**Background**
A warehouse operator moves palletised goods between floor positions, conveyors and low racking, all day, in aisles shared with people on foot. It wants a driverless electric pallet stacker. It runs and repairs its own fleet. The maker is an industrial truck builder with metalworking, machining, painting and assembly of its own, and the trade's usual suppliers of castings, mouldings, hydraulics, drives and electronics.

**Goals**
- Lift 1,000 kg, its centre 600 mm ahead of the fork heels and up to 100 mm off the middle, through 2,500 mm.
- Travel at 1.3 m/s or more, empty, on long runs; lift the full load at 100 mm/s or more.
- Work four hours between charges, with 20 full-height lifts an hour and half the time driving.
- Find its way and charge without a person. Marks may be fixed to ceilings and walls; nothing may be laid in the floor.
- Let site fitters exchange drives, wheels and battery with hand tools and a small hoist.

**Constraints**
- Volume: 1,000 trucks a year.
- Pallets: 1,200 x 1,000 x 150 mm, on nine feet, without bottom boards, entered from either side. Clear height underneath is 100 mm. Middle feet are 140 mm wide, outer feet 90 mm.
- Truck without load: at most 1,800 mm long, 900 mm wide and 4,200 mm high at any fork height; at most 900 kg.
- It must turn within a radius of 1,200 mm.
- Floor slopes reach 4 %; the truck must climb and hold there, laden.
- Supply 24 V; lift drive rated at 3 kW.
- Dry indoor use, IP20.
- ISO 3691-4 for driverless trucks. The load must stay up if power or a hose fails.

## Design

**What the pallet and the aisle decide**

The pallet leaves 100 mm underneath, so the fork tops must go below that; I set 88. Between the feet, each lane runs from 70 mm off the middle to at least 410. Forks of 180, 680 over both, fit either side of the pallet.

x counts rearward from the mast's front. The heels stand at x = -75, so the load's centre lies at x = -675.

| Choice | Taken | Weighed | Why it loses |
|---|---|---|---|
| Carrying the load | low legs under the pallet | counterweight | With an axle 150 behind the heels, 1,000 kg x 750 needs a 900 kg truck centred 833 behind it. Forks included, that is 2,133 long before any margin |
| | | legs outside the pallet | wider than 1,200; 900 allowed |
| Mast | one fixed stage | telescopic | its gain is a low closed height, which nobody asks for under 4,200 |
| Lifting | two rams in the posts, chains 2:1 | one direct ram | 2,500 of stroke makes it over 5,000 high when out |
| Drive | one steered wheel | two fixed driven wheels | they turn about their own axle, and the load wheels would scrub sideways |

**Forks that sink over their own legs**

Each leg is 120 wide, with its top 72 above the floor. A fork is a 6 mm top plate between two 20 mm ribs, 140 apart inside, so it straddles the leg with 10 each side. The load wheels stand up to 80, and a window in the top plate lets them rock.

With the load 100 off the middle, one fork takes 700 kg. At the heel, where the ribs are 70 deep: 6,870 N x 600 / (2 x 20 x 70²/6) = 126 MPa. Rib and shank are one piece, so no weld crosses the heel. I estimate 150 MPa at the heel's radius for a centred load, so 210 here, to be tested.

The wheels sit in pairs on rockers at x = -628. With the truck's 750 kg centred near x = 15 (estimate), they carry 1,215 kg laden. With the load 100 off the middle, one leg takes 8 kN.

**Lifting inside the posts**

Each ram is 35 in diameter, 962 mm². The chains halve force and double travel, so two rams lift with one ram's area. Payload and a carriage of about 110 kg need 10,900 / (962 x 0.95) = 11.9 MPa, or 12.1 with the rams' own weight; the relief valve passes full flow at 14.5. A pump of 7 l/min gives 116,700 / 1,924 x 2 = 121 mm/s.

Stroke is 1,290: half of the 2,540 to the stops, plus 5 below and 15 above. As a free-standing post from a stiff gland, a ram buckles at π² x 210,000 x 73,700 / 2,770² = 20 kN, against 14 at the relief valve's 14.5 MPa. That would be only 1.4 times, where 2.5 or more is usual. But the head doesn't stand free: at the top, 93 of chain tie it to the carriage, which the rails hold on every side. If the head strays by 10, this chain pulls it back with 7,000 x 10 / 93 = 750 N, while the load pushes it on with 14,000 x 10 / 1,385 = 100 N. So held, and with the gland counted as a mere hinge, the ram bears π² x 210,000 x 73,700 / 1,385² = 80 kN. With the ram 370 lower, the chain still pulls back more than the load pushes (150 N against 138), and from there down a ram bears 37 kN or more even when free, 2.6 times its load. A shoe on the head slides on the post's web when the laden mast bows.

A chain pulls 5.5 kN; its anchors are rated at 44. A check valve, a normally closed seat valve and a hose-burst valve under each cylinder hold the load.

**The rails are the tight spot**

The mast rollers stand 380 apart. The payload presses each with 9,810 x 724 / (2 x 380) = 9.3 kN, about 9.8 with the carriage. Off-centre loading raises one side to 13.4 kN. Rail bending is then 13,400 x 380 / 43,100 = 118 MPa, even without the post's help. The free front flange, loaded 23 from the web, bends at about 13,400 x 23 / (46 x 11²/6) = 330 MPa; fatigue at its root has to be worked out.

Contact pressure is harder to meet: 0.418 x √(9,800 x 210,000 / (17 x 34.75)) = 780 MPa centred, and 910 off centre. I allow 2.31 times the yield strength in rolling contact. That is 820 on S355, too little, and 1,060 on S460, so the rails are of S460.

**One drive unit, exchanged whole**

| Axis | Needs | Has |
|---|---|---|
| Traction, laden, 4 % | (687 + 258 N) x 0.115 m = 109 N m | 85 N m rated, 140 peak |
| Steering, standing | 0.7 x 4,600 N x 75/4 mm = 60 N m | 0.525 x 200 x 0.85 = 89 N m |
| Lift | 10.9 kN | 12.8 kN rated |

The 23:1 gearbox gives 1.57 m/s at 3,000 rpm. A four-point slewing ring carries the unit, and six M12 bolts hold it. Sprung castors steady the rear corners.

The spring brake gives 3.5 N m. Lift pressure, through a small pilot hose, raises that to 13, so the brake follows the load without electrics.

**Seeing people, and wiring that moves**

Two rear scanners, one between the legs and one on each flank watch the floor; a rubber edge 25 proud backs them up. Full speed is allowed only cabinet first with the forks low. An upward camera reads ceiling labels. Two rear contacts charge the battery.

Head cables rise in the near post. The carriage's cable runs over a groove in the far sheave to a spring. Motor, brake and encoder leads hang in slack loops beside the steered unit.

**Pieces at 1,000 a year**

Most pieces are flat plate, laser-cut and welded in a jig.

| Pieces | Material | Process |
|---|---|---|
| Deck, front plate, leg plates, carriage plate, cheeks, fork plates and ribs | S355 | laser, tapped; leg-plate seats reamed |
| Fork noses | S355 | laser, bent |
| Walls, ledges, stops, castor brackets, console rails, tabs, head ends | S235 | laser, tapped where needed |
| Skirt; scanner brackets, chain keepers | S235 | laser, rolled; bent |
| Posts, mast tie, leg bars | S355 | sawn lengths |
| Rails | S460 | sawn lengths |
| Head beam, drive seats, fork conduits | S235 | sawn lengths |
| Cylinder seats and pads, post caps | S355 | laser |
| Hood, cover | DC01 | laser, bent or rolled |
| Drive plate, rocker plates | S355 | laser, seats machined |
| Yokes; sheaves; steering gear | C45 | milled; turned; hobbed |
| Pins, axles, pinion | 42CrMo4 | turned, ground or hobbed |
| Roller stubs | S355 | turned |
| Wheel hubs, spacers; treads | S235; TPU | turned; moulded on the hub |
| Side pads, guide shoes | PA6 | turned |
| Console; its frame | ABS | vacuum-formed with 3° draft; routed |
| Button guards; contact block | acetal | turned; cut |
| Electrical plates | aluminium 5052 | laser, tapped |
| Charging contacts | copper | turned, silver-plated |
| Stop board | FR4 | etched, populated |

Bought: cylinders, power pack, chains, gearbox, motors, slewing ring, castors, bearings, battery, controllers, sensors and screen.

**Building and opening it**

Weld the posts with their rails, then the chassis in one jig; paint. Fit wheels and castors, then lower in the bench-built drive unit. Cylinders follow, the carriage slides in from above, then come chains, head, power pack, battery, electrical plates and covers.

To change the drive unit, take off cover, console and logic plate, hoist out the battery, and undo the unit's leads and pilot hose, and the lift hose, pump leads and valve lead that cross behind it. Slots in the battery ledges give a straight driver its way to the bolts.

**Check against the brief**

- 1,000 kg at 600, through 2,500: force and travel met; the rams' margin against buckling met, at 2.6 or more.
- Load 100 off the middle: contact pressure met at the rail track, 910 MPa against 1,060; flange fatigue open. I estimate 13.2 MPa in the rams, to be tested.
- Pallet: met; the tops pass with 12 to spare. The forks stand 150 out of a pallet entered on its long side.
- Conveyors and low racking: open. The legs, 80 high at the wheels, reach 645 ahead of the heels and need free floor beneath; the buyer has yet to confirm this, and the 150 behind the pallet.
- Length 1,610, width 810, height 3,800: met, against 1,800, 900 and 4,200.
- Turning radius √(818² + 210²) + 195 = 1,040, against 1,200: met.
- Mass: 750 kg estimated, to be weighed.
- Speeds: met by calculation, with 1.5 m/s, to which the control limits the truck, against 1.3, and 121 mm/s against 100.
- Slope: climbing shown for short ramps only, as 109 N m exceeds the rated 85; how long the drive bears it must be worked out, and the buyer has yet to name the longest ramp. Holding met: with the load's pressure the brake gives 13 x 23 / 0.115 = 2,600 N against 687. Without it, 700 N and rolling drag remain, to be tested.
- Four hours: each hour, 20 lifts of 21 s at 4.1 kW take 0.48 kWh, level driving about 0.2 and the electronics about 0.15. That makes 3.3 of the battery's 4.6 kWh; to be tested.
- 24 V, 3 kW: met; the battery gives 25.6 V nominal, and the power pack is rated at 24 V, 3 kW.
- Finding its way and charging alone: to be tested.
- Site exchange: drive unit and battery as above; load wheels come out in pairs with their rocker, once its set screws are loosened and its pin and dowels drawn. The drive wheel unbolts once its unit is out; the castors unscrew downward. To be timed. The battery must come out before the drive.
- Load held on power or hose failure: valves provided, to be tested.
- IP20: to be tested.
- ISO 3691-4: missed while nothing safety-rated watches the way ahead of the lowered forks, and while the tilt sensor that keeps them low on slopes has no proven limit; to be tested with both in place.
- 1,000 a year: processes without heavy tooling suit it; whether the welding jig keeps pace isn't shown, and needs its cycle time.

Trade-offs I accept:

- Empty, it brakes from 1 m/s in just under 500 mm, longer than laden; the protective field at 1.5 m/s is 3.3 m, for a worst stop of 3.0 m down 5 %.
- The castors need resetting at each 3 mm of tyre wear.

**High loads and blind forks**

- Laden at full height, the truck stands only to about 3.4° sideways (estimate), so it travels with the forks low and slows in bends. A 4 % floor takes 2.3° of that, and a load 100 aside takes more. So a safety-rated tilt sensor under the stop board reports to the safety controller, which must keep the forks low on slopes; its limit has to be worked out, and proven in a tilt test with such a load.
- The lowered carriage shades the forward scanner, so there it creeps at 0.1 m/s. Safety-rated sensors at the fork tips must watch the way ahead and stop it; their reach and width of view have to be worked out.

The model that follows has the tilt sensor, but not yet the safety-rated ones at the fork tips. These, the tilt limit and the fatigue check of the rail flanges hold up its release.

design.py (build123d, millimetres) builds the pieces and their assembly, and ends with product, the parts list, where each made piece names the folder of its shop programs. Its other words: bodies: what moves as one, the first standing still; joins: how the copies of a body hold; joints: a tree, each at 0 in the pose drawn; stops: copies that meet at the end of a range; couples: gears, screws, belts and cables; rolls: how it runs on the floor; springs: their two ends; cables: drawn only; order: each copy with the way it comes from, and how far; show: about six seconds of the product at work; along: threaded on before the wire is fixed; carries: the load of its use; yearly: how many are made in a year; spec: the ratings, loads, sizes and flows of such a product; drives: what moves each axis; tools: tool points with their payload; unit: two parts of one bought reducer or screw. Part 1 of 4:

FILE: design.py
"""Autonomous stacker forklift: 1,000 kg at 600, 2,500 of lift. The forks point to -x, and x = 0 is the front of the posts."""

import math

from build123d import *


SIDES = NEAR, FAR = -1, 1  # of a pair, copy 1 is the near one

# Mast
HEIGHT, HALF_WIDTH = 3770, 380
POST_W, POST_D, POST_T = 160, 100, 5
HEAD_H, HEAD_T, HEAD_R, HEAD_END_T = 180, 6, 10, 4
DECK_Z, DECK_T = 135, 15
POST_TOP, POST_IN, POST_Y = HEIGHT - HEAD_H, HALF_WIDTH - POST_W, HALF_WIDTH - POST_W / 2
WEB_X, FLANGE_Y = POST_D - POST_T, HALF_WIDTH - POST_T  # inside of a post, which is open toward the forks
RAIL_D, RAIL_W, RAIL_T, RAIL_TOP = 92, 46, 11, 3200  # the rails end above the stop, which keeps the weight low
TRACK_X, RAIL_Y = WEB_X - RAIL_D / 2, POST_IN + POST_T
TIE_H, TIE_T, TIE_VENT = 80, 5, 6
HOSE_HOLE, LEAD_HOLE, GROMMET_D = (316, 235), (312, 985), 25  # y and z in a post's web
CAP_T, HEAD_BOLTS, HEAD_LEAD = 20, [(30, 356), (70, 356)], (70, 318)
HEAD_OUTLET, HEAD_HOLE_D = (50, HEIGHT - 95), 22  # y and z in the beam's rear wall
HOOD_W, HOOD_CHIN_W, HOOD_X, HOOD_RISE, HOOD_H, HOOD_LIP, HOOD_T = 340, 244, 225, 27, 125, 36, 3
HOOD_SCREWS, NAV_CAMERA = [(70, -120), (70, 120)], (165, 50)
CHIN_L, CHIN_SLOPE, BAR_CAMERA_IN, BAR_CAMERA_SCREWS = 60, 30, 32, (-95, 95)  # the obstacle camera looks 60 degrees down, and sees the floor from the base to 6 m out

# Base and cabinet
BASE_X, BASE_R, FLOOR_GAP = 360, 170, 22
FRONT_T, UNDER_DECK = 20, DECK_Z - DECK_T
SKIRT_IN, SKIRT_T, SKIRT_Z, SLOT_Z, SLOT_FROM, PIER_W = 12, 4, FLOOR_GAP, 60, 175, 150
SKIRT_X, SKIRT_Y = BASE_X - SKIRT_IN, HALF_WIDTH - SKIRT_IN
SCAN_SILL, SIDE_PIER_X, SKIRT_REAR_SCREW = 84, 135, 58  # ahead of the side piers, skirt and front plate end under the scan plane
EDGE_Z, EDGE_H, EDGE_R, EDGE_RAIL_T, EDGE_SCREW_X, EDGE_LEAD_Y = 43, 30, 10, 10, 115, -100
EDGE_PROUD = 25
COVER_FROM, COVER_X, COVER_Y, COVER_R, COVER_T, COVER_TOP, COVER_GAP = 185, 345, 342, 125, 2, 1030, 2
COVER_SCREW_X, COVER_SCREW_Z = 200, (220, 580, 940)
WALL_T, WALL_X, PARTITION_Y, PARTITION_X, PARTITION_TOP, BULKHEAD_T = 8, 215, 177, 262, 985, 6
BAY_IN, BAY_OUT = PARTITION_Y + WALL_T, COVER_Y - COVER_T - WALL_T
BAY_Y = 258  # middle of the side bays
TAB = 30
CONSOLE_TOP, CONSOLE_SLOPE, CONSOLE_DRAFT, CONSOLE_T, FRAME_T = 1222, 47, 3, 4, 8
CONSOLE_SCREWS, INSERT_HOLE = [(122, 308), (245, 300)], 7
SCREEN_X, SCREEN_Z, SCREEN_W, SCREEN_H = 262, 1145, 211, 158  # 10.4 inch
SCREEN_CUTOUT, CUTOUT_R, SCREEN_SCREWS = (224, 160), 4, (240, 140)
BUTTON_Y, BUTTON_UP, BUTTON_HOLE, GUARD_D, GUARD_H, GUARD_T, GUARD_WALL = 258, 50, 22.3, 80, 16, 3, 4  # hole to IEC 60947-5-1
SWITCH_X, SWITCH_UP, SWITCH_HOLE = 200, 45, 22.5  # key switch in the console's far wall
ANTENNA, ANTENNA_STUD, ANTENNA_HOLE = (155, -150), 12, 12.5
ISOLATOR = (142, 895)  # x and z of the battery isolator in the far side wall

# Legs and passive wheels
LEG_Y, LEG_W, LEG_TIP, LEG_TOP, LEG_T = 250, 120, -720, 72, 20
LEG_BAY = LEG_W - 2 * LEG_T
LOAD_WHEEL_D, LOAD_WHEEL_W, HUB_D = 80, 54, 64
PIVOT_X, PIVOT_Z, TANDEM, ROCKER_T, ROCKER_STOP, ROCKER_STOP_D = -628, 45, 52, 10, 26, 14
LEG_BAR_FROM = PIVOT_X + 100
PIN_D, BEARING_D, BEARING_W, BUSH_D, SHIM_T = 20, 47, 14, 23, 2  # ball bearing 6204-2RS, of clearance C4 as both its rings are pressed; bush ISO 3547
AXLE_L, PIN_PLAY, DOWEL_D = LOAD_WHEEL_W + 2 * SHIM_T + 2 * ROCKER_T, 0.04, 10
AXLE_FIT, SEAT_FIT, PRESS_FIT = 0.01, 0.012, 0.03  # bearing seats k5 and N7; holes for pressed pins are reamed under size
CASTOR_X, CASTOR_Y, CASTOR_D, CASTOR_W, CASTOR_TRAIL, CASTOR_Z, CASTOR_T = 200, 255, 100, 50, 35, 160, 20
# A castor springs up by 10, and its stem screws 12 further into the bracket. It is set anew at each 3 of wear on the drive tyre, which is changed at 9.
# With 1 of squash and a hollow of 3 it then has 3 to spare and bears 880 N, and the drive wheel keeps 3.3 kN at least
CASTOR_TRAVEL, CASTOR_TAKE_UP, CASTOR_STEM, CASTOR_SPRING_X = 10, 12, 24, -42
CASTOR_CROWN, CASTOR_HEAD, CASTOR_TOP = CASTOR_D + CASTOR_TRAVEL + 2, CASTOR_Z - CASTOR_TAKE_UP, CASTOR_Z + CASTOR_T + 25

# Carriage; its heights count from the fork tops
FORK_LOW, LIFT, FORK_Z = 88, 2500, 2065
LIFTED = FORK_Z - FORK_LOW
LIFT_OVER = 40  # the upper limit switch ends the lift, and the carriage has this far to run out before its stops
PLATE_X, PLATE_T, PLATE_TOP = -10, 20, 245
PLATE_BOTTOM = -70
# A fork is a top plate between two ribs. Each rib is cut in one with its shank, so that no weld crosses the heel
SHANK_D, SHANK_FACE, SHANK_TOP, HEEL_R, HEEL_H, HEEL_RUN = 45, 160, 215, 25, 70, (40, 200)
FACE_X = PLATE_X - PLATE_T
HEEL_X = FACE_X - SHANK_D
FORK_L, FORK_W, FORK_H, FORK_T, FORK_TOE, FORK_TAPER = 1150, 180, 60, 6, 1030, 350  # 680 over both, for pallets 1000 wide or more
RIB_T, RIB_TIP_H, NOTCH_PLAY = 20, 36, 4
RIB_Y = (FORK_W - RIB_T) / 2
NOSE_T, NOSE_R, NOSE_STRAIGHT, NOSE_ANGLE = 5, 10, 30, 25  # the nose leads in to the fork's full width
WHEEL_WINDOW = (180, 70, 10)  # the load wheels rock up into it, and stay 4 under the lowered fork's top
TIP_Z = -(FORK_T + RIB_TIP_H) / 2
CONDUIT_D, CONDUIT_T, CONDUIT_IN, CONDUIT_X = 8, 1, 62, (-1040, -30)  # the tip sensor's lead, in the corner beside the leg
LEAD_SLOT_X, LEAD_SLOT_IN, LEAD_SLOT = 22, 45, (28, 10)  # it comes up between the shanks
CHEEK_Y, CHEEK_T, CHEEK_X, CHEEK_TOP, ROLLER_Z, WIRE_EYE = 284, 20, 82, 535, (95, 475), (9, 220)
CHEEK_KNEE, CHEEK_SLOPE, CHEEK_CLAMPS = 300, 10, (70, 220)  # its front edge leans back, and leads the carriage's cable to the sheave
ROLLER_D, ROLLER_W, STUB_D, STUB_COLLAR, STUB_L = 69.5, 22, 30, 4, 30
PAD_T, PAD_SHIM = 6.5, 1  # shims are chosen to leave 0.5 to each rail
ROLLER_PLAY = (RAIL_D - 2 * RAIL_T - ROLLER_D) / 2
ROLLERS = [(TRACK_X + ROLLER_PLAY, ROLLER_Z[0]), (TRACK_X - ROLLER_PLAY, ROLLER_Z[1])]  # the load holds each against its flange
STOP_D, STOP_Y = 16, 255  # a bolt through both flanges of each rail
STOP_Z = FORK_LOW + LIFT + LIFT_OVER + ROLLER_Z[1] + (ROLLER_D + STOP_D) / 2
SENSOR_D, SENSOR_L, SENSOR_SUNK = 18, 40, 1
PALLET_SENSOR, JUNCTION = (258, 38), (245, 155)  # y and z on the plate's face, sheltered between the far fork's shanks
SENSOR_SCREWS, JUNCTION_SCREWS, JUNCTION_PORTS, FACE_TAP = 36, 76, 13, 10
CLAMP_REACH, CLAMP_T, RISER_CLAMP_Z, CROSS_CLAMP_Y, CROSS_Z = 8, 1.6, 75, 90, 230
PALLET_L, PALLET_W, PALLET_H, PALLET_DECK, PALLET_CHAMFER, CARTON_H = 1000, 1200, 150, 50, 25, 610
PALLET_X = HEEL_X

# Lift: two rams, each reeved 2:1 by a leaf chain
CHAIN_R, CHAIN_T, CHAIN_W, CHAIN_TRACK = 38, 12, 20, 21  # leaf chain LH0844, ISO 4347
RAM_Y, ANCHOR_Y = CHEEK_Y + CHAIN_R, CHEEK_Y + 2 * CHAIN_R
SEAT_Z, SEAT_T, BRACKET_Y, BARREL_FOOT = 520, 15, 299, 26
RAM_D, BARREL_D, BARREL_BORE, BARREL_L, BARREL_FLOOR, GLAND_L, SPIGOT_D, SOCKET_L = 35, 50, 40, 1410, 25, 50, 25, 25
OIL_WAYS, OIL_WAY_D = 4, 4  # grooves along the ram's collar, which let the oil above it pass
RAM_UNDER, RAM_OVER = 5, 15  # stroke to spare at each end: the forks reach both stops with chains that are 10 short or 30 long
STROKE = RAM_UNDER + (LIFT + LIFT_OVER) / 2 + RAM_OVER
EAR_Z, EAR_T, EAR_OFFSET, EAR_PAD_T, EAR_SHIM = 1850, 8, 28, 12, 1.6  # the ear is shimmed, so that the barrel stands on its seat
RAM_Z = SEAT_Z + BARREL_FLOOR + RAM_UNDER + LIFTED / 2
SHEAVE_D, SHEAVE_W, LEAD_GROOVE = 84, 44, 16
SHEAVE_BEARING_D, SHEAVE_BEARING_W, SHEAVE_RELIEF_D, SHEAVE_SPACER_D = 52, 15, 45, 28  # ball bearing 6304-2RS and its shoulders
YOKE_W, YOKE_D, YOKE_DROP, YOKE_CROWN, YOKE_FLOOR, END_PLAY = 70, 40, 85, 22, 48, 0.3
YOKE_GAP = SHEAVE_W + 2 * SHIM_T + END_PLAY
SHOE_Z, SHOE_PLAY = -66, 1  # the laden mast bows toward the ram's head, whose shoe then slides on the post's web
SHOE_T = WEB_X - TRACK_X - YOKE_W / 2 - SHOE_PLAY
SHEAVE_Z = RAM_Z + BARREL_L + YOKE_DROP
KEEPER_T, KEEPER_GAP, KEEPER_FOOT, KEEPER_SCREWS = 3, 1.5, 9, [(-13, 16), (13, 16)]  # neither chain nor cable passes between keeper and rim
SPRING_X, SPRING_Y, SPRING_Z, GRIP_REACH = 14, 366, 1250, 12  # the carriage cable's tensioner, in the far post
SPRING_D, SPRING_WIRE, SPRING_L = 12, 1.2, 200  # 145 free: it pulls 16 N, and 20 N when the chains are 30 long and due to be taken up
ANCHOR_L, ANCHOR_HEAD, ANCHOR_IN, ANCHOR_TAP = 60, 28, 22, 26  # on the carriage
FIXED_ANCHOR_L, FIXED_ANCHOR_Z = 110, SEAT_Z + 70  # a deep socket on the nut under the seat draws it down by up to 61; a chain of 2900 is changed at 2 % of wear, 58
LIMIT_Z, WIRE_ENCODER = (410, FORK_LOW + LIFT + CHEEK_TOP), (32, 335)
PACK_X, PACK_Z, PACK_BOLTS = 185, 580, (-41, 41)  # its bolts lie under the battery, in reach from the drive bay

# Drive unit
STEER_X, DRIVE_WHEEL_D, DRIVE_WHEEL_W, WHEEL_BOLT_R = 185, 230, 75, 40
AXLE_Z = DRIVE_WHEEL_D / 2
HELICAL_RATIO, BEVEL_RATIO, LAYSHAFT_Y = 4.6, 5, 75
MODULE, GEAR_TEETH, PINION_TEETH, BACKLASH, REDUCER_RATIO = 2.5, 110, 22, 0.1, 40
GEAR_Z, GEAR_T, GEAR_BORE, PINION_T, PINION_BORE, KEY = 282, 20, 150, 24, 16, 5  # key to DIN 6885
RING_H, RING_STEP, RING_BORE, RING_SPLIT, RING_D, INNER_BOLT_R, OUTER_BOLT_R = 30, 3, 152, 197, 248, 87, 112
RING_PILOT, PILOT_D = 2, RING_D + 0.05  # the gear is centred on the outer ring; the mesh is set by shifting the inner ring in its holes
RING_Z = GEAR_Z + GEAR_T - RING_PILOT
DRIVE_PLATE_Z, DRIVE_PLATE_T, DRIVE_SEAT_W, DRIVE_SEAT_H, DRIVE_BOLT_X = RING_Z + RING_H, 20, 25, 30, (50, 145, 240)
DRIVE_TOP, DRIVE_BOLT_Y = DRIVE_PLATE_Z + DRIVE_PLATE_T, PARTITION_Y - DRIVE_SEAT_W / 2
PINION_ANGLE, GEAR_CENTRES = 220, MODULE * (GEAR_TEETH + PINION_TEETH) / 2
PINION_AT = (GEAR_CENTRES * math.cos(math.radians(PINION_ANGLE)), GEAR_CENTRES * math.sin(math.radians(PINION_ANGLE)))
PINION_TURN = PINION_ANGLE * (1 + GEAR_TEETH / PINION_TEETH) + 180 + 180 / PINION_TEETH
PINION_Z, NOSE_D, NOSE_PLAY, REDUCER_BOLT_R = GEAR_Z - 1, 44, 0.04, 35
STEER_STOP_Z, STEER_STOP_L, STEER_STOP_W, STEER_STOP_T = GEAR_Z - 11, 23, 20, 12  # the lugs meet the stop at 92 degrees
MOTOR_D, MOTOR_L, BRAKE_L, MOTOR_BOLT_R = 110, 170, 45, 63
STEER_MOTOR_D, STEER_MOTOR_Z, STEER_MOTOR_L = 58, DRIVE_TOP + 90, 90

# Electrics
LEDGE_Z, LEDGE_W = 612, 35
BATTERY_X, BATTERY_D, BATTERY_W, BATTERY_H, BATTERY_SCREWS = 142, 226, 340, 380, (100, 316)
BATTERY_PULL, BATTERY_LUG, BATTERY_STOP, BATTERY_STOP_Z = 80, 12, (14, 50, 6), 40  # it is pulled out to the stops, still on its ledges, and hoisted by its eyes
PANEL_T, POWER_X, POWER_Z, POWER_W, POWER_H, LOGIC_Z, LOGIC_H = 6, 160, 605, 140, 690, 785, 410
LOGIC_W = 2 * (BAY_IN - 2)  # power plate and power pack slide out past it
POWER_TABS = [(y, POWER_Z + s * (POWER_H - TAB) / 2) for y in (-BAY_IN - TAB / 2, -BAY_OUT + TAB / 2) for s in SIDES]
LOGIC_TABS = [(s * y, z) for y, z in ((BAY_IN + TAB / 2, PARTITION_TOP - TAB / 2), (PARTITION_Y - TAB / 2, LEDGE_Z - WALL_T - TAB / 2)) for s in SIDES]
# Each unit on a plate: y, z, width, height, depth
STEER_DRIVER, TRACTION_DRIVER, PUMP_DRIVER = (-BAY_Y, 365, 110, 130, 55), (-BAY_Y, 535, 120, 155, 55), (-BAY_Y, 715, 120, 155, 55)
CONTACTOR, FUSE = (-290, 865, 62, 115, 55), (-226, 865, 36, 115, 30)
COMPUTER, SAFETY, CONVERTER = (70, 915, 220, 132, 50), (-100, 700, 164, 120, 50), (-115, 915, 125, 85, 35)
TILT_SENSOR = (30, 636, 76, 46, 18)  # between the stop board and the pump's leads
POWER_UNITS, LOGIC_UNITS = [STEER_DRIVER, TRACTION_DRIVER, PUMP_DRIVER, CONTACTOR, FUSE], [COMPUTER, SAFETY, CONVERTER, TILT_SENSOR]
FOOT_T, STUD_L, SOCKET_PITCH, SOCKET_OUT = 4, 14, 18, 10
DRIVER_PORTS = {"plus": (-40, 35, 10), "minus": (-12, 35, 10), "torque off": (-26, -30, 16), "bus": (0, -30, 16)}
STEER_PORTS = {**DRIVER_PORTS, "motor": (28, 20, 26), "encoder": (28, -30, 16)}
TRACTION_PORTS = {**DRIVER_PORTS, "U": (35, 45, 10), "V": (35, 20, 10), "W": (35, -5, 10), "encoder": (28, -30, 16)}
PUMP_PORTS = {**DRIVER_PORTS, "motor plus": (35, 45, 10), "motor minus": (35, 20, 10), "valve": (28, -30, 16)}
CONTACTOR_PORTS = {"in": (10, 25, 10), "plus": (-8, -25, 10), "coil": (20, -5, 10), "mirror": (20, -25, 10)}
FUSE_PORTS = {"in": (0, 25, 10), "logic": (0, 0, 8), "out": (0, -25, 10)}
PORTS = dict(zip((*POWER_UNITS, TILT_SENSOR), (STEER_PORTS, TRACTION_PORTS, PUMP_PORTS, CONTACTOR_PORTS, FUSE_PORTS, {"safety": (0, 0, 10)})))
RESISTOR, RESISTOR_SCREWS, RESISTOR_TAGS, RESISTOR_H = (-BAY_Y, 936), 60, 15, 18
BOARD_Y, BOARD_Z, BOARD_W, BOARD_H, BOARD_T, BOARD_R, BOARD_RISE = 80, 710, 190, 100, 1.6, 3, 10
BOARD_HOLES = [(u, v) for u in (-90, 0, 90) for v in (-45, 45)]
BOARD_PLUGS = {"supply": (-72, 38), "safety": (-38, 38), "near stop": (16, 38), "far stop": (38, 38), "computer": (66, 38),
               "contactor": (-70, -38), "brake": (-30, -38), "sounder": (16, -38), "fan": (40, -38), "valve": (68, -38)}
RELAY_L, RELAY_W, RELAY_H, RELAY_END = 29, 12.4, 25, 2.5  # case of the force-guided relay Finder 50.12, and its end beyond the coil pins
RELAY_ROWS, RELAY_COMMON, RELAY_PITCH, RELAY_HOLE, RELAY_PAD = 7.5, 20, 5, 1.5, 2.8  # a row of its pins for each pole: coil, break, common, make
RELAY_COLUMNS = (0, RELAY_COMMON - RELAY_PITCH, RELAY_COMMON, RELAY_COMMON + RELAY_PITCH)
RELAY_PINS = {pin: (u, v) for v, row in ((0, ("A1", "12", "11", "14")), (-RELAY_ROWS, ("A2", "22", "21", "24"))) for u, pin in zip(RELAY_COLUMNS, row)}
RELAY_IDLE = ("12", "24")  # only 11-14 and 21-22 serve as the guided pair (EN 61810-3 type B); these two pins stand in bare holes
RELAY_AT = {"K1": (-35, 16), "K2": (-35, -2)}  # the middle of the pins
FAN_AT, FAN_SCREWS, SOUNDER_AT, SOUNDER_SCREWS = (75, 545), 71.5, (-15, 545), 64
SCANNER_X, SCANNER_Y, SCANNER_W, SCANNER_Z, SCANNER_SCREW_Z, BRACKET_T, BRACKET_SCREWS = 313, 160, 60, 32, 56, 3, (-13, 13)
FORK_SCANNER, FORK_SLOT, FORK_LEAD_HOLE, SMALL_GROMMET_D = (53, 125), (-20, 178, SCAN_SILL, 110), (34, 78), 12  # looks out between the legs, under the raised forks
FLANK_X, FLANK_W, FLANK_SUNK, FLANK_LEAD_HOLE = 76, 50, 10, (116, 320)  # a small scanner on each leg's outside watches the flank, from the fork tips back to the rear scanner's field
FLANK_Y, FLANK_NOTCH_Y = LEG_Y + (LEG_W + FLANK_W) / 2, LEG_Y + LEG_W / 2 + 8
FLANK_SCREWS, FLANK_SCREW_Z = (-12, 12), (FLOOR_GAP + LEG_TOP) / 2
BRACKET_SCREW_X, DECK_SLOT_X, DECK_SLOT_Y, DECK_SLOT = -8, 332, 108, (46, 18)
CONTACT_Y, CONTACT_Z, CONTACT_D, CONTACT_T, BLOCK_T, BLOCK_SCREW_Z = 19, 82, 26, 5, 8, 108  # the charger reaches them over the contact edge
CONTACT_STUD, CONTACT_PITCH, CONTACT_L, CONTACT_THREAD, CONTACT_TAP = 12, 1, 19, 12, 11  # the lug is screwed to the end of the copper stud: no current passes a nut, and no plastic lies in the joint
CLIP_Z, CLIP_LIFT, HEAD_LANE = range(1250, 3400, 500), 4, -CHEEK_Y  # leads run CLIP_LIFT off the face that holds their clips, which lie 9 beside the yoke's way

LEAD_IN = 0.5
CLINCH_HOLE, SUNK_HEAD = 6.4, 13.44  # self-clinching nut M5, screw ISO 10642 M6
CLEAR = {3: 3.4, 4: 4.5, 5: 5.5, 6: 6.6, 8: 9, 10: 11, 12: 13.5}  # ISO 273


# ---------------------------------------------------------------- features

def grid(w, h, at=(0, 0)):
    """The four corners of a rectangle about a point."""
    return [(at[0] + u * w / 2, at[1] + v * h / 2) for u in SIDES for v in SIDES]


def ring(r, count, start=0, at=(0, 0)):
    """Points on a pitch circle."""
    return [(at[0] + r * math.cos(a), at[1] + r * math.sin(a)) for a in (math.radians(start + k * 360 / count) for k in range(count))]


def block(x0, x1, y0, y1, z0, z1, mode=Mode.ADD):
    with Locations(((x0 + x1) / 2, (y0 + y1) / 2, (z0 + z1) / 2)):
        Box(abs(x1 - x0), abs(y1 - y0), abs(z1 - z0), mode=mode)


def boss(d, z0, z1, points=((0, 0),), on=Plane.XY, mode=Mode.ADD):
    """A round at each point of a plane, from z0 to z1 along its normal."""
    with Locations(*(on.location * Pos(*p, (z0 + z1) / 2) for p in points)):
        Cylinder(d / 2, abs(z1 - z0), mode=mode)


def bore(d, z0, z1, points=((0, 0),), on=Plane.XY):
    boss(d, z0, z1, points, on, Mode.SUBTRACT)


def seat(d, z0, z1, points=((0, 0),), on=Plane.XY):
    """A bore that fits, with a lead-in at both mouths."""
    bore(d, z0, z1, points, on)
    wide, narrow = d / 2 + LEAD_IN, d / 2 - LEAD_IN
    for z, radii in ((z0 + LEAD_IN, (wide, narrow)), (z1 - LEAD_IN, (narrow, wide))):
        with Locations(*(on.location * Pos(*p, z) for p in points)):
            Cone(*radii, 2 * LEAD_IN, mode=Mode.SUBTRACT)


def outline(points, on=Plane.XY):
    """A sketch through corners (x, y), or (x, y, radius) where one is rounded."""
    with BuildSketch(on) as sketch:
        with BuildLine():
            Polyline([p[:2] for p in points], close=True)
        make_face()
        for x, y, r in (p for p in points if len(p) == 3 and p[2]):
            fillet(sketch.vertices().sort_by_distance((x, y, 0))[0], r)
    return sketch.sketch


def lay(points, z0, z1, on=Plane.XY, mode=Mode.ADD):
    """Extrudes an outline from z0 to z1 along its plane's normal."""
    extrude(outline(points, on.offset(z0)), z1 - z0, dir=on.z_dir, mode=mode)


def turn(points, mode=Mode.ADD):
    """Revolves a half section (r, z) about z."""
    revolve(outline(points, Plane.XZ), Axis.Z, mode=mode)


def oblong(w, h, r=0, at=(0, 0)):
    return [(at[0] + u * w / 2, at[1] + v * h / 2, r) for u, v in ((-1, -1), (1, -1), (1, 1), (-1, 1))]


def slot(length, width, z0, z1, points, angle=0):
    with BuildSketch(Plane.XY.offset(z0)) as sketch:
        with Locations(*points):
            SlotOverall(length, width, rotation=angle)
    extrude(sketch.sketch, z1 - z0, mode=Mode.SUBTRACT)


def hexagon(across, z0, z1, mode=Mode.ADD):
    lay(ring(across / math.sqrt(3), 6), z0, z1, mode=mode)


def plan(x0, x1, y, r, front_r=0):
    """The plan of base, cabinet and console: square in front, round at the rear."""
    return [(x0, -y, front_r), (x1, -y, r), (x1, y, r), (x0, y, front_r)]


def wrap(x0, x1, y, r, t):
    """The plan of a strip, t thick, that is bent round the rear."""
    return [*plan(x0, x1, y, r), *plan(x0, x1 - t, y - t, r - t)[::-1]]


def channel(w, h, t, r=0):
    """A channel's section, with its back on y = 0; r is the inner radius of a bent one."""
    out = r and r + t
    return [(-w / 2, h), (-w / 2, 0, out), (w / 2, 0, out), (w / 2, h), (w / 2 - t, h), (w / 2 - t, t, r), (t - w / 2, t, r), (t - w / 2, h)]


def teeth(count, z0, z1):
    """Involute teeth at 20 degrees, the first on +x."""
    pitch = MODULE * count / 2
    base, root, tip = pitch * math.cos(math.radians(20)), pitch - 1.25 * MODULE, pitch + MODULE
    involute = lambda r: math.tan(math.acos(base / r)) - math.acos(base / r)
    half = lambda r: (math.pi * MODULE / 2 - BACKLASH) / (2 * pitch) + involute(pitch) - involute(max(r, base))
    at = lambda r, a: (r * math.cos(a), r * math.sin(a), z0)
    foot, step = max(base, root), 2 * math.pi / count
    edges = []
    for a in (k * step for k in range(count)):
        edges += [Edge.make_three_point_arc(*(at(r, a + s * half(r)) for r in (foot, pitch, tip))) for s in SIDES]
        edges += [Edge.make_line(at(root, a + s * half(root)), at(foot, a + s * half(foot))) for s in SIDES if foot > root]
        edges += [Edge.make_three_point_arc(at(tip, a - half(tip)), at(tip, a), at(tip, a + half(tip))),
                  Edge.make_three_point_arc(at(root, a + half(root)), at(root, a + step / 2), at(root, a + step - half(root)))]
    extrude(Face(Wire(edges)), z1 - z0, dir=(0, 0, 1))


ALONG_X = Plane.YZ  # points are (y, z)
ALONG_Y = Plane((0, 0, 0), x_dir=(0, 0, 1), z_dir=(0, 1, 0))  # points are (z, x)


# ---------------------------------------------------------------- chassis weldment

def scanner_screws():
    rear = [(SCANNER_X + BRACKET_SCREW_X, s * SCANNER_Y) for s in SIDES]
    return [(x, y + off) for x, y in (*rear, (FORK_SCANNER[0] - BRACKET_SCREW_X, FORK_SCANNER[1])) for off in BRACKET_SCREWS]


def scanner_lead_holes():
    return [FORK_LEAD_HOLE, *((FLANK_LEAD_HOLE[0], s * FLANK_LEAD_HOLE[1]) for s in SIDES)]


def flank_screws():
    return [(FLANK_X + off, FLANK_SCREW_Z) for off in FLANK_SCREWS]


def wire_encoder_screws():
    return [(WIRE_ENCODER[0] + 42, WIRE_ENCODER[1] + s * 22) for s in SIDES]


def make_deck():
    with BuildPart() as deck:
        lay(plan(0, BASE_X, HALF_WIDTH, BASE_R), 0, DECK_T)
        bore(304, 0, DECK_T, [(STEER_X, 0)])  # the drive unit drops through
        bore(130, 0, DECK_T, [(CASTOR_X, s * CASTOR_Y) for s in SIDES])
        slot(*DECK_SLOT, 0, DECK_T, [(DECK_SLOT_X, s * DECK_SLOT_Y) for s in SIDES], 90)
        bore(CLEAR[5], 0, DECK_T, scanner_screws())
        bore(SMALL_GROMMET_D, 0, DECK_T, scanner_lead_holes())
        bore(5, 0, DECK_T, wire_encoder_screws())
    return deck.part


def make_front_plate():
    with BuildPart() as plate:
        block(-HALF_WIDTH, HALF_WIDTH, FLOOR_GAP, UNDER_DECK, 0, FRONT_T)
        for y in (-LEG_Y, LEG_Y):
            block(y - LEG_W / 2 - 0.25, y + LEG_W / 2 + 0.25, FLOOR_GAP, LEG_TOP, 0, FRONT_T, Mode.SUBTRACT)
        y0, y1, z0, z1 = FORK_SLOT
        slot(y1 - y0, z1 - z0, 0, FRONT_T, [((y0 + y1) / 2, (z0 + z1) / 2)])  # the third scanner looks out here
        for s in SIDES:  # and the flank scanners look along the legs here
            lay([(s * FLANK_NOTCH_Y, UNDER_DECK), (s * FLANK_NOTCH_Y, SCAN_SILL, 10), (s * HALF_WIDTH, SCAN_SILL), (s * HALF_WIDTH, UNDER_DECK)], 0, FRONT_T, mode=Mode.SUBTRACT)
    return plate.part


def make_leg_plate():
    with BuildPart() as plate:
        lay([(LEG_TIP, FLOOR_GAP, 14), (POST_D, FLOOR_GAP), (POST_D, UNDER_DECK), (FRONT_T, UNDER_DECK), (FRONT_T, LEG_TOP), (LEG_TIP, LEG_TOP, 8)], 0, LEG_T)
        seat(PIN_D, 0, LEG_T, [(PIVOT_X, PIVOT_Z)])
        seat(DOWEL_D - PRESS_FIT, 0, LEG_T, [(PIVOT_X + ROCKER_STOP, PIVOT_Z)])
        bore(6, PIVOT_Z, LEG_TOP, [(LEG_T / 2, PIVOT_X)], ALONG_Y)  # set screw on the rocker pin
        bore(5, 0, LEG_T, flank_screws())  # all four plates are alike; the outer ones carry the flank scanners
    return plate.part


def make_leg_bar():
    with BuildPart() as bar:
        block(0, POST_D - LEG_BAR_FROM, -LEG_BAY / 2, LEG_BAY / 2, (FLOOR_GAP - LEG_TOP) / 2, (LEG_TOP - FLOOR_GAP) / 2)
    return bar.part


def sounder_screws():
    return [(SOUNDER_AT[0], SOUNDER_AT[1] + s * SOUNDER_SCREWS / 2) for s in SIDES]


def make_bulkhead():
    with BuildPart() as wall:
        block(-POST_IN, POST_IN, DECK_Z, COVER_TOP, 0, BULKHEAD_T)
        slot(56, 7, 0, BULKHEAD_T, [(FAN_AT[0], FAN_AT[1] + k * 13) for k in range(-2, 3)])  # air outlet
        slot(30, 7, 0, BULKHEAD_T, [(SOUNDER_AT[0], SOUNDER_AT[1] + k * 13) for k in range(-1, 2)])
        bore(4, 0, BULKHEAD_T, grid(FAN_SCREWS, FAN_SCREWS, FAN_AT) + sounder_screws())
    return wall.part


def make_partition():
    with BuildPart() as wall:
        lay([(FRONT_T, DECK_Z), (PARTITION_X, DECK_Z), (PARTITION_X, PARTITION_TOP), (POST_D, PARTITION_TOP, 10), (POST_D, COVER_TOP), (FRONT_T, COVER_TOP)], 0, WALL_T)
        lay(oblong(110, 150, 20, (165, 460)), 0, WALL_T, mode=Mode.SUBTRACT)  # lets the fan draw from the bay
        bore(CLEAR[10], 0, WALL_T, [(PACK_X + x, PACK_Z) for x in PACK_BOLTS])
    return wall.part


def make_side_wall():
    with BuildPart() as wall:
        block(POST_D, WALL_X, DECK_Z, COVER_TOP, 0, WALL_T)
        bore(6, 0, WALL_T, [(COVER_SCREW_X, z) for z in COVER_SCREW_Z])
    return wall.part


def make_isolator_wall():
    """The far side wall, with the hole for the battery isolator."""
    with BuildPart() as wall:
        add(make_side_wall())
        bore(SWITCH_HOLE, 0, WALL_T, [ISOLATOR])
    return wall.part


def make_drive_seat():
    with BuildPart() as bar:
        block(FRONT_T, PARTITION_X, -DRIVE_SEAT_W / 2, DRIVE_SEAT_W / 2, -DRIVE_SEAT_H / 2, DRIVE_SEAT_H / 2)
        bore(12, -DRIVE_SEAT_H / 2, DRIVE_SEAT_H / 2, [(x, 0) for x in DRIVE_BOLT_X])
    return bar.part


def make_steering_stop():
    with BuildPart() as stop:
        block(0, STEER_STOP_L, -STEER_STOP_W / 2, STEER_STOP_W / 2, 0, STEER_STOP_T)
    return stop.part


def make_battery_ledge():
    with BuildPart() as ledge:
        block(FRONT_T, PARTITION_X, PARTITION_Y - LEDGE_W, PARTITION_Y, 0, WALL_T)
        slot(13, CLEAR[8], 0, WALL_T, [p for p in grid(*BATTERY_SCREWS, (BATTERY_X, 0)) if p[1] > 0], 90)
        slot(45, 20, 0, WALL_T, [(x, PARTITION_Y) for x in DRIVE_BOLT_X], 90)  # a straight driver reaches the drive bolts through these
    return ledge.part


def make_battery_stop():
    w, h, t = BATTERY_STOP
    with BuildPart() as stop:
        block(0, w, -h / 2, h / 2, 0, t)
    return stop.part


def make_castor_bracket():
    with BuildPart() as bracket:
        lay([(POST_D, BAY_IN), (PARTITION_X, BAY_IN), (PARTITION_X, BAY_OUT, 40), (POST_D, BAY_OUT)], 0, CASTOR_T)
        bore(CASTOR_STEM, 0, CASTOR_T, [(CASTOR_X, CASTOR_Y)])
    return bracket.part


def make_console_rail():
    with BuildPart() as rail:
        lay([(POST_D, 285), (PARTITION_X, 285, 5), (PARTITION_X, BAY_OUT, 25), (POST_D, BAY_OUT)], 0, WALL_T)
        bore(CLEAR[6], 0, WALL_T, CONSOLE_SCREWS)
    return rail.part


def make_tab():
    with BuildPart() as tab:
        block(-TAB / 2, TAB / 2, -TAB / 2, TAB / 2, 0, WALL_T)
        bore(6, 0, WALL_T)
    return tab.part


# ---------------------------------------------------------------- mast

def limit_screws():
    return [(CHEEK_Y, z + s * 15) for z in LIMIT_Z for s in SIDES]


def make_post(side):
    """Drawn with its web on y = 0; x runs across the truck. The far one carries the limit switches and the cable's tensioner."""
    across = lambda y, z: (z - DECK_Z, side * (y - POST_Y))
    with BuildPart() as post:
        lay(channel(POST_W, POST_D, POST_T), 0, POST_TOP - DECK_Z)
        bore(GROMMET_D, 0, POST_T, [across(*HOSE_HOLE), across(*LEAD_HOLE)], ALONG_Y)
        if side == FAR:
            bore(4, 0, POST_T, [across(*p) for p in limit_screws()], ALONG_Y)
            bore(6, POST_W / 2 - POST_T, POST_W / 2, [(POST_D - SPRING_X, SPRING_Z - DECK_Z)], ALONG_X)
    return post.part


def make_near_post():
    return make_post(NEAR)


def make_far_post():
    return make_post(FAR)


def make_rail():
    with BuildPart() as rail:
        lay(channel(RAIL_D, RAIL_W, RAIL_T), 0, RAIL_TOP - DECK_Z)
        bore(STOP_D, -RAIL_D / 2, RAIL_D / 2, [(STOP_Y - RAIL_Y, STOP_Z - DECK_Z)], ALONG_X)
    return rail.part


def make_cylinder_seat():
    with BuildPart() as shelf:
        lay([(18, BRACKET_Y, 5), (WEB_X, BRACKET_Y), (WEB_X, FLANGE_Y), (18, FLANGE_Y)], 0, SEAT_T)
        bore(BARREL_FOOT + 0.5, 0, SEAT_T, [(TRACK_X, RAM_Y)])
        bore(CLEAR[10], 0, SEAT_T, [(TRACK_X, ANCHOR_Y)])
    return shelf.part


def make_cylinder_pad():
    x, y = TRACK_X + EAR_OFFSET, RAM_Y + EAR_OFFSET
    with BuildPart() as pad:
        lay([(x - 8, y - 10, 3), (WEB_X, y - 10), (WEB_X, FLANGE_Y), (x - 8, FLANGE_Y)], 0, EAR_PAD_T)
        bore(8, 0, EAR_PAD_T, [(x, y)])
    return pad.part


def make_post_cap():
    with BuildPart() as cap:
        block(5, WEB_X, BRACKET_Y, FLANGE_Y, 0, CAP_T)
        bore(12, 0, CAP_T, HEAD_BOLTS)
        bore(HEAD_HOLE_D, 0, CAP_T, [HEAD_LEAD])
    return cap.part


def make_mast_tie():
    with BuildPart() as tie:
        lay(oblong(TIE_H, POST_D, 2 * TIE_T), -POST_IN, POST_IN, ALONG_Y)
        lay(oblong(TIE_H - 2 * TIE_T, POST_D - 2 * TIE_T, TIE_T), -POST_IN, POST_IN, ALONG_Y, Mode.SUBTRACT)
        bore(TIE_VENT, -TIE_H / 2, 0)  # lets the air out in welding
    return tie.part


def make_head_beam():
    half = HALF_WIDTH - HEAD_END_T
    local = lambda points: [(x - POST_D / 2, y) for x, y in points]
    bolts = local((x, s * y) for x, y in HEAD_BOLTS for s in SIDES)
    with BuildPart() as beam:
        lay(oblong(HEAD_H, POST_D, HEAD_R), -half, half, ALONG_Y)
        lay(oblong(HEAD_H - 2 * HEAD_T, POST_D - 2 * HEAD_T, HEAD_R - HEAD_T), -half, half, ALONG_Y, Mode.SUBTRACT)
        bore(CLEAR[12], -HEAD_H / 2, 0, bolts)
        bore(HEAD_HOLE_D, 0, HEAD_H / 2, bolts)  # the bolts and their driver go in here
        bore(HEAD_HOLE_D, -HEAD_H / 2, 0, local([(HEAD_LEAD[0], -HEAD_LEAD[1])]))
        bore(HEAD_HOLE_D, 0, POST_D / 2, [(HEAD_OUTLET[0], HEAD_OUTLET[1] - POST_TOP - HEAD_H / 2)], ALONG_X)
        bore(6, 0, HEAD_H / 2, local(HOOD_SCREWS))
    return beam.part


def make_head_end():
    with BuildPart() as end:
        lay(oblong(POST_D, HEAD_H, HEAD_R), 0, HEAD_END_T)
    return end.part


TILT = math.radians(CHIN_SLOPE)
CHIN = Plane((HOOD_X, 0, HOOD_RISE - HOOD_H), x_dir=(math.cos(TILT), 0, math.sin(TILT)), z_dir=(-math.sin(TILT), 0, math.cos(TILT)))  # its underside
CHIN_SCREWS = [(-BAR_CAMERA_IN, y) for y in BAR_CAMERA_SCREWS]


def make_sensor_hood():
    """Stands on the beam's top, z = 0: a foot, a riser, the roof with two lips, the tapered shield and its sloping chin."""
    t, r, top, chin, foot, w = HOOD_T, HOOD_T, HOOD_RISE, HOOD_RISE - HOOD_H, 52, HOOD_W / 2 - 2 * HOOD_T - 2
    chin_end = [(p.X, p.Z) for p in (CHIN.from_local_coords((-CHIN_L, 0, z)) for z in (t, 0))]
    side = [(foot, 0), (POST_D, 0, r + t), (POST_D, top - t, r), (HOOD_X - t, top - t, r), (HOOD_X - t, chin + t * math.tan(math.pi / 4 - TILT / 2), r), *chin_end,
            (HOOD_X, chin, r + t), (HOOD_X, top, r + t), (POST_D - t, top, r + t), (POST_D - t, t, r), (foot, t)]
    with BuildPart() as hood:
        lay(side, -w, w, Plane.XZ)
        for s in SIDES:
            lay([(s * HOOD_W, top - 30), (s * w, top - 30), (s * w, top - 70, 60), (s * HOOD_CHIN_W / 2, chin + 10), (s * HOOD_CHIN_W / 2, chin - CHIN_L), (s * HOOD_W, chin - CHIN_L)],
                HOOD_X - CHIN_L, HOOD_X, ALONG_X, Mode.SUBTRACT)
        lay([(y, top - z, *rest) for y, z, *rest in channel(HOOD_W, HOOD_LIP, t, r)], POST_D + 2 * t, HOOD_X - 3 * t, ALONG_X)
        bore(CLEAR[6], 0, t, HOOD_SCREWS)
        bore(34, top - t, top, [NAV_CAMERA])
        bore(CLEAR[4], top - t, top, grid(46, 46, NAV_CAMERA))
        bore(CLINCH_HOLE, 0, t, CHIN_SCREWS, CHIN)
    return hood.part


# ---------------------------------------------------------------- carriage

RISER_Y = LEG_Y - LEAD_SLOT_IN
RISER_CLAMPS, CROSS_CLAMPS = [(s * RISER_Y - CLAMP_REACH, RISER_CLAMP_Z) for s in SIDES], [(s * CROSS_CLAMP_Y, CROSS_Z - CLAMP_REACH) for s in SIDES]


def sensor_screws():
    return [(PALLET_SENSOR[0], PALLET_SENSOR[1] + s * SENSOR_SCREWS / 2) for s in SIDES]


def junction_screws():
    return [(JUNCTION[0] + s * JUNCTION_SCREWS / 2, JUNCTION[1]) for s in SIDES]


def face_screws():
    return sensor_screws() + junction_screws() + RISER_CLAMPS + CROSS_CLAMPS


def make_carriage_plate():
    notch, over_leg = LEG_W / 2 + NOTCH_PLAY, LEG_TOP - FORK_LOW + 6
    with BuildPart() as plate:
        lay(oblong(2 * HALF_WIDTH, PLATE_TOP - PLATE_BOTTOM, 10, (0, (PLATE_TOP + PLATE_BOTTOM) / 2)), 0, PLATE_T)
        for y in (-LEG_Y, LEG_Y):
            lay([(y - notch, PLATE_BOTTOM), (y + notch, PLATE_BOTTOM), (y + notch, over_leg, 8), (y - notch, over_leg, 8)], 0, PLATE_T, mode=Mode.SUBTRACT)
        bore(4, 0, FACE_TAP, face_screws())
    return plate.part


LEAN = math.radians(CHEEK_SLOPE)
CHEEK_EDGE = Plane((PLATE_X, CHEEK_KNEE, CHEEK_T / 2), x_dir=(math.sin(LEAN), math.cos(LEAN), 0), z_dir=(-math.cos(LEAN), math.sin(LEAN), 0))
CHEEK_SCREWS = [(up, -CLAMP_REACH / 2) for up in CHEEK_CLAMPS]


def make_cheek():
    heel, crown = DECK_Z - FORK_LOW, PLATE_X + (CHEEK_TOP - CHEEK_KNEE) * math.tan(LEAN)  # its heel lands on the deck at the bottom of the lift
    with BuildPart() as cheek:
        lay([(PLATE_X, heel), (CHEEK_X, heel, 5), (CHEEK_X, CHEEK_TOP, 10), (crown, CHEEK_TOP, 5), (PLATE_X, CHEEK_KNEE, 50)], 0, CHEEK_T)
        bore(STUB_D, 0, CHEEK_T, ROLLERS)
        bore(6, 0, CHEEK_T, [WIRE_EYE])
        bore(10, CHEEK_TOP - ANCHOR_TAP, CHEEK_TOP, [(CHEEK_T / 2, TRACK_X)], ALONG_Y)
        bore(4, -FACE_TAP, 0, CHEEK_SCREWS, CHEEK_EDGE)
    return cheek.part


STUB_BACK, COLLAR_D, STUB_GROOVE_D, STUB_GROOVE_W, STUB_THREAD = 17, 40, 28.6, 1.6, 14  # groove for a circlip DIN 471 30
STUB_SPIGOT, STUB_SEAT = STUB_D - 0.3, STUB_D - 0.02  # for the cheek's cut hole; g6 for the roller, which comes off by hand


def make_roller_stub():
    back, r, groove = STUB_SPIGOT / 2, STUB_SEAT / 2, STUB_COLLAR + ROLLER_W
    with BuildPart() as stub:
        turn([(0, -STUB_BACK), (back - 1, -STUB_BACK), (back, 1 - STUB_BACK), (back, 0), (COLLAR_D / 2, 0), (COLLAR_D / 2, STUB_COLLAR), (r, STUB_COLLAR), (r, STUB_L - 0.5), (r - 0.5, STUB_L), (0, STUB_L)])
        turn(oblong(2, STUB_GROOVE_W, 0, (STUB_GROOVE_D / 2 + 1, groove + STUB_GROOVE_W / 2)), Mode.SUBTRACT)
        bore(6, STUB_L - STUB_THREAD, STUB_L)
    return stub.part


PAD_D, PAD_SUNK = 28, 1.5

def make_pad(t):
    head = SUNK_HEAD / 2
    with BuildPart() as pad:
        turn([(CLEAR[6] / 2, 0), (PAD_D / 2, 0), (PAD_D / 2, t - 1), (PAD_D / 2 - 1, t), (head + PAD_SUNK, t), (CLEAR[6] / 2, t - PAD_SUNK - head + CLEAR[6] / 2)])
    return pad.part


def make_side_pad():
    return make_pad(PAD_T)


def nose_plan(inset):
    """The outline of the fork's tip, from one rib's end round to the other's, moved in by inset."""
    half = math.radians(NOSE_ANGLE) / 2
    tip = FORK_W / 2 - (FORK_L - FORK_TOE - NOSE_STRAIGHT) * math.tan(2 * half)
    side = [(-FORK_TOE, FORK_W / 2 - inset, 0), (inset * math.tan(half) - FORK_TOE - NOSE_STRAIGHT, FORK_W / 2 - inset, NOSE_R + NOSE_T - inset),
            (inset - FORK_L, tip - inset * math.tan(math.pi / 4 - half), NOSE_R + NOSE_T - inset)]
    return side + [(x, -y, r) for x, y, r in side[::-1]]


def make_fork():
    """The top plate, with the heel at x = 0. It lies between the ribs and on the nose."""
    w = FORK_W / 2 - RIB_T
    with BuildPart() as fork:
        lay([(SHANK_D, w), (-FORK_TOE, w), *nose_plan(0), (-FORK_TOE, -w), (SHANK_D, -w)], 0, FORK_T)
        slot(*LEAD_SLOT, 0, FORK_T, [(LEAD_SLOT_X, LEAD_SLOT_IN)])
        lay(oblong(*WHEEL_WINDOW, (PIVOT_X - HEEL_X, 0)), 0, FORK_T, mode=Mode.SUBTRACT)
    return fork.part


def make_fork_rib():
    """Rib and shank in one. With 500 kg at 600 a pair bears 90 MPa at the heel, and 150 at the skin of its radius."""
    with BuildPart() as rib:
        lay([(SHANK_D, SHANK_TOP), (SHANK_D - RIB_T, SHANK_TOP, 5), (0, SHANK_FACE, 30), (0, 0, HEEL_R), (-FORK_TOE, 0), (-FORK_TOE, -RIB_TIP_H),
             (-FORK_TAPER, -FORK_H), (-HEEL_RUN[1], -FORK_H), (-HEEL_RUN[0], -HEEL_H), (SHANK_D, -HEEL_H)], 0, RIB_T)
    return rib.part


def make_fork_nose():
    with BuildPart() as nose:
        lay([*nose_plan(0), *nose_plan(NOSE_T)[::-1]], -RIB_TIP_H, -FORK_T)
        bore(SENSOR_D, -FORK_L, NOSE_T - FORK_L, [(0, TIP_Z)], ALONG_X)  # M18 x 1 for the tip sensor
    return nose.part


def make_fork_conduit():
    with BuildPart() as conduit:
        boss(CONDUIT_D, *CONDUIT_X, on=ALONG_X)
        bore(CONDUIT_D - 2 * CONDUIT_T, *CONDUIT_X, on=ALONG_X)
    return conduit.part


# ---------------------------------------------------------------- lift

YOKE_SCREW_Z, PIN_SCREW_X, YOKE_R, SHOE_TAP = SOCKET_L / 2 - YOKE_DROP, -(YOKE_W + YOKE_GAP) / 4, 2, 14
PIN_HEAD_D, PIN_HEAD_T, PIN_TAIL, PIN_GROOVE_D, PIN_GROOVE_W = 26, 4, 4, 19, 1.3  # groove for a circlip DIN 471 20
SPACER_D, SPACER_BORE, RELIEF_D = 26, 20.5, 41


def make_yoke():
    with BuildPart() as yoke:
        block(-YOKE_W / 2, YOKE_W / 2, -YOKE_D / 2, YOKE_D / 2, -YOKE_DROP, YOKE_CROWN)
        lay([(-YOKE_GAP / 2, YOKE_CROWN), (-YOKE_GAP / 2, -YOKE_FLOOR, YOKE_R), (YOKE_GAP / 2, -YOKE_FLOOR, YOKE_R), (YOKE_GAP / 2, YOKE_CROWN)], -YOKE_D / 2, YOKE_D / 2, Plane.XZ, Mode.SUBTRACT)
        seat(PIN_D, -YOKE_W / 2, YOKE_W / 2, on=ALONG_X)
        seat(SPIGOT_D, -YOKE_DROP, YOKE_CROWN)
        bore(8, -YOKE_W / 2, 0, [(0, YOKE_SCREW_Z)], ALONG_X)
        bore(5, 0, YOKE_CROWN, [(PIN_SCREW_X, 0)])  # set screw that keeps the pin from turning
        bore(4, -YOKE_W / 2, -YOKE_GAP / 2, KEEPER_SCREWS, ALONG_X)
        bore(6, YOKE_W / 2 - SHOE_TAP, YOKE_W / 2, [(0, SHOE_Z)], ALONG_X)
    return yoke.part


def make_guide_shoe():
    return make_pad(SHOE_T)


KEEPER_TOP = CHAIN_R + CHAIN_T / 2 + KEEPER_GAP + KEEPER_T


def make_chain_keeper():
    """An angle on the yoke's front that reaches over the sheave."""
    t, front, under = KEEPER_T, -YOKE_W / 2, KEEPER_TOP - KEEPER_T
    with BuildPart() as keeper:
        lay([(front, KEEPER_FOOT), (front, under, t), (SHEAVE_W / 2, under), (SHEAVE_W / 2, KEEPER_TOP), (front - t, KEEPER_TOP, 2 * t), (front - t, KEEPER_FOOT)], -YOKE_D / 2, YOKE_D / 2, Plane.XZ)
        bore(PIN_HEAD_D + 2, front - t, front, on=ALONG_X)
        bore(CLEAR[4], front - t, front, KEEPER_SCREWS, ALONG_X)
    return keeper.part


def bearing_bore(w, d=BEARING_D, depth=BEARING_W, relief=RELIEF_D):
    """Half section of a hub's bore, from +z down: a bearing's seat at each end, with a lead-in."""
    fit = (d - SEAT_FIT) / 2
    half = [(fit + LEAD_IN, w / 2), (fit, w / 2 - LEAD_IN), (fit, w / 2 - depth), (relief / 2, w / 2 - depth)]
    return half + [(r, -z) for r, z in half[::-1]]


LEAD_GROOVE_W, LEAD_GROOVE_R = 6, CHAIN_R - 2.5
SHEAVE_BORE = bearing_bore(SHEAVE_W, SHEAVE_BEARING_D, SHEAVE_BEARING_W, SHEAVE_RELIEF_D)


def make_sheave():
    with BuildPart() as sheave:
        turn([(SHEAVE_D / 2, -SHEAVE_W / 2), (SHEAVE_D / 2, SHEAVE_W / 2), *SHEAVE_BORE])
        turn(oblong(20, CHAIN_TRACK, 0, (CHAIN_R - CHAIN_T / 2 + 10, 0)), Mode.SUBTRACT)
        turn(oblong(20, LEAD_GROOVE_W, 0, (LEAD_GROOVE_R + 10, -LEAD_GROOVE)), Mode.SUBTRACT)  # the far one carries the carriage's cable here
    return sheave.part


def make_sheave_pin():
    r, end = (PIN_D - PIN_PLAY / 2) / 2, YOKE_W + PIN_TAIL
    with BuildPart() as pin:
        turn([(0, -PIN_HEAD_T), (PIN_HEAD_D / 2 - 0.5, -PIN_HEAD_T), (PIN_HEAD_D / 2, 0.5 - PIN_HEAD_T), (PIN_HEAD_D / 2, 0), (r, 0), (r, end - 1), (r - 1, end), (0, end)])
        turn(oblong(2, PIN_GROOVE_W, 0, (PIN_GROOVE_D / 2 + 1, YOKE_W + END_PLAY + PIN_GROOVE_W / 2)), Mode.SUBTRACT)
    return pin.part


def make_sleeve(outside, inside, length):
    with BuildPart() as sleeve:
        boss(outside, 0, length)
        bore(inside, 0, length)
    return sleeve.part


def make_sheave_spacer():
    return make_sleeve(SHEAVE_SPACER_D, SPACER_BORE, SHEAVE_W - 2 * SHEAVE_BEARING_W)


def make_cylinder():
    """Single-acting, standing on z = 0, with its hose-burst valve (G3/8) below and a steady ear at the top."""
    ear = EAR_Z - SEAT_Z
    with BuildPart() as barrel:
        boss(BARREL_D, 0, BARREL_L)
        boss(BARREL_FOOT, -SEAT_T, 0)
        hexagon(22, -SEAT_T - 35, -SEAT_T)
        reach = EAR_OFFSET * math.sqrt(2)
        lay([(0, -9), (reach + 9, -9, 8), (reach + 9, 9, 8), (0, 9)], ear, ear + EAR_T)
        bore(CLEAR[8], ear, ear + EAR_T, [(reach, 0)])
        bore(BARREL_BORE, BARREL_FLOOR, BARREL_L - GLAND_L)
        bore(RAM_D + 0.1, BARREL_L - GLAND_L, BARREL_L)
        bore(8, -SEAT_T - 35, BARREL_FLOOR)
    return barrel.part


def make_ram():
    collar = BARREL_L - GLAND_L - BARREL_FLOOR - STROKE  # meets the gland at the end of the stroke
    with BuildPart() as ram:
        boss(BARREL_BORE - 0.1, 0, collar)
        bore(OIL_WAY_D, 0, collar, ring(BARREL_BORE / 2, OIL_WAYS))
        boss(RAM_D, collar, BARREL_L)
        boss(SPIGOT_D - 0.05, BARREL_L, BARREL_L + SOCKET_L)
    return ram.part


def make_chain_anchor(length):
    with BuildPart() as anchor:
        boss(10, -length, 0)
        lay([(-7, 0), (7, 0), (7, ANCHOR_HEAD, 6), (-7, ANCHOR_HEAD, 6)], -CHAIN_W / 2, CHAIN_W / 2, ALONG_X)
        for s in SIDES:
            block(s * 2, s * 6.5, -7, 7, 12, ANCHOR_HEAD, Mode.SUBTRACT)
        boss(5, -CHAIN_W / 2, CHAIN_W / 2, [(0, ANCHOR_HEAD - 7)], ALONG_X)
    return anchor.part


PEG_D, GRIP_H = 4, 36
EYE_R = (SPRING_D - SPRING_WIRE) / 2
EYE_DROP = EYE_R - (SPRING_WIRE + PEG_D) / 2  # from a peg to the middle of the eye that hangs on it
SPRING_SPAN = SPRING_L + 2 * (EYE_R + EYE_DROP)


def make_spring_stud():
    """Screws into z = 0; the spring's eye lies in its neck."""
    neck = FLANGE_Y - SPRING_Y
    with BuildPart() as stud:
        turn([(0, -POST_T), (3, -POST_T), (3, 0), (PEG_D / 2, 0), (PEG_D / 2, neck + 2), (4, neck + 2), (4, neck + 4), (0, neck + 4)])
        hexagon(10, 0, 4)
    return stud.part


def make_lead_spring():
    foot, half = EYE_DROP + EYE_R, SPRING_WIRE / 2
    with BuildPart() as spring:
        for z, end, way in ((EYE_DROP, foot, 1), (SPRING_SPAN - EYE_DROP, foot + SPRING_L, -1)):
            boss(SPRING_D, -half, half, [(z, 0)], ALONG_Y)
            bore(SPRING_D - 2 * SPRING_WIRE, -half, half, [(z, 0)], ALONG_Y)
            block(1, SPRING_D, -half, half, z, end, Mode.SUBTRACT)
            block(-EYE_R, EYE_R, -half, half, end, end + way * SPRING_WIRE)
        add(Pos(0, 0, foot) * make_sleeve(SPRING_D, SPRING_D - 2 * SPRING_WIRE, SPRING_L))
    return spring.part


def make_lead_grip():
    """Squeezes the carriage's cable; the spring hangs on the peg in its fork."""
    with BuildPart() as grip:
        lay([(-3, -3), (3, -3), (3, 10), (GRIP_REACH + 5, 10), (GRIP_REACH + 5, GRIP_H), (GRIP_REACH - 5, GRIP_H), (-3, 16)], -5, 5, Plane.XZ)
        block(-3, 3, -1.5, 1.5, -3, 9, Mode.SUBTRACT)
        boss(PEG_D, -1.5, 1.5, on=ALONG_Y)
        bore(5, 0, GRIP_H, [(GRIP_REACH, 0)])
    return grip.part


MANIFOLD, PACK_PORTS, VALVE_AT, TRANSMITTER_AT, PUMP_MOTOR_L = (120, 80), [(-18, -22), (27, -22)], (-15, 18), (25, 22), 230
METER_AT, COMPENSATOR_AT, PILOT_AT, COIL_L, UNION_L = (-52, -20), (-52, 20), (5, -28), 45, 12
PUMP_STUDS = [(s * 14, PUMP_MOTOR_L - 40) for s in SIDES]
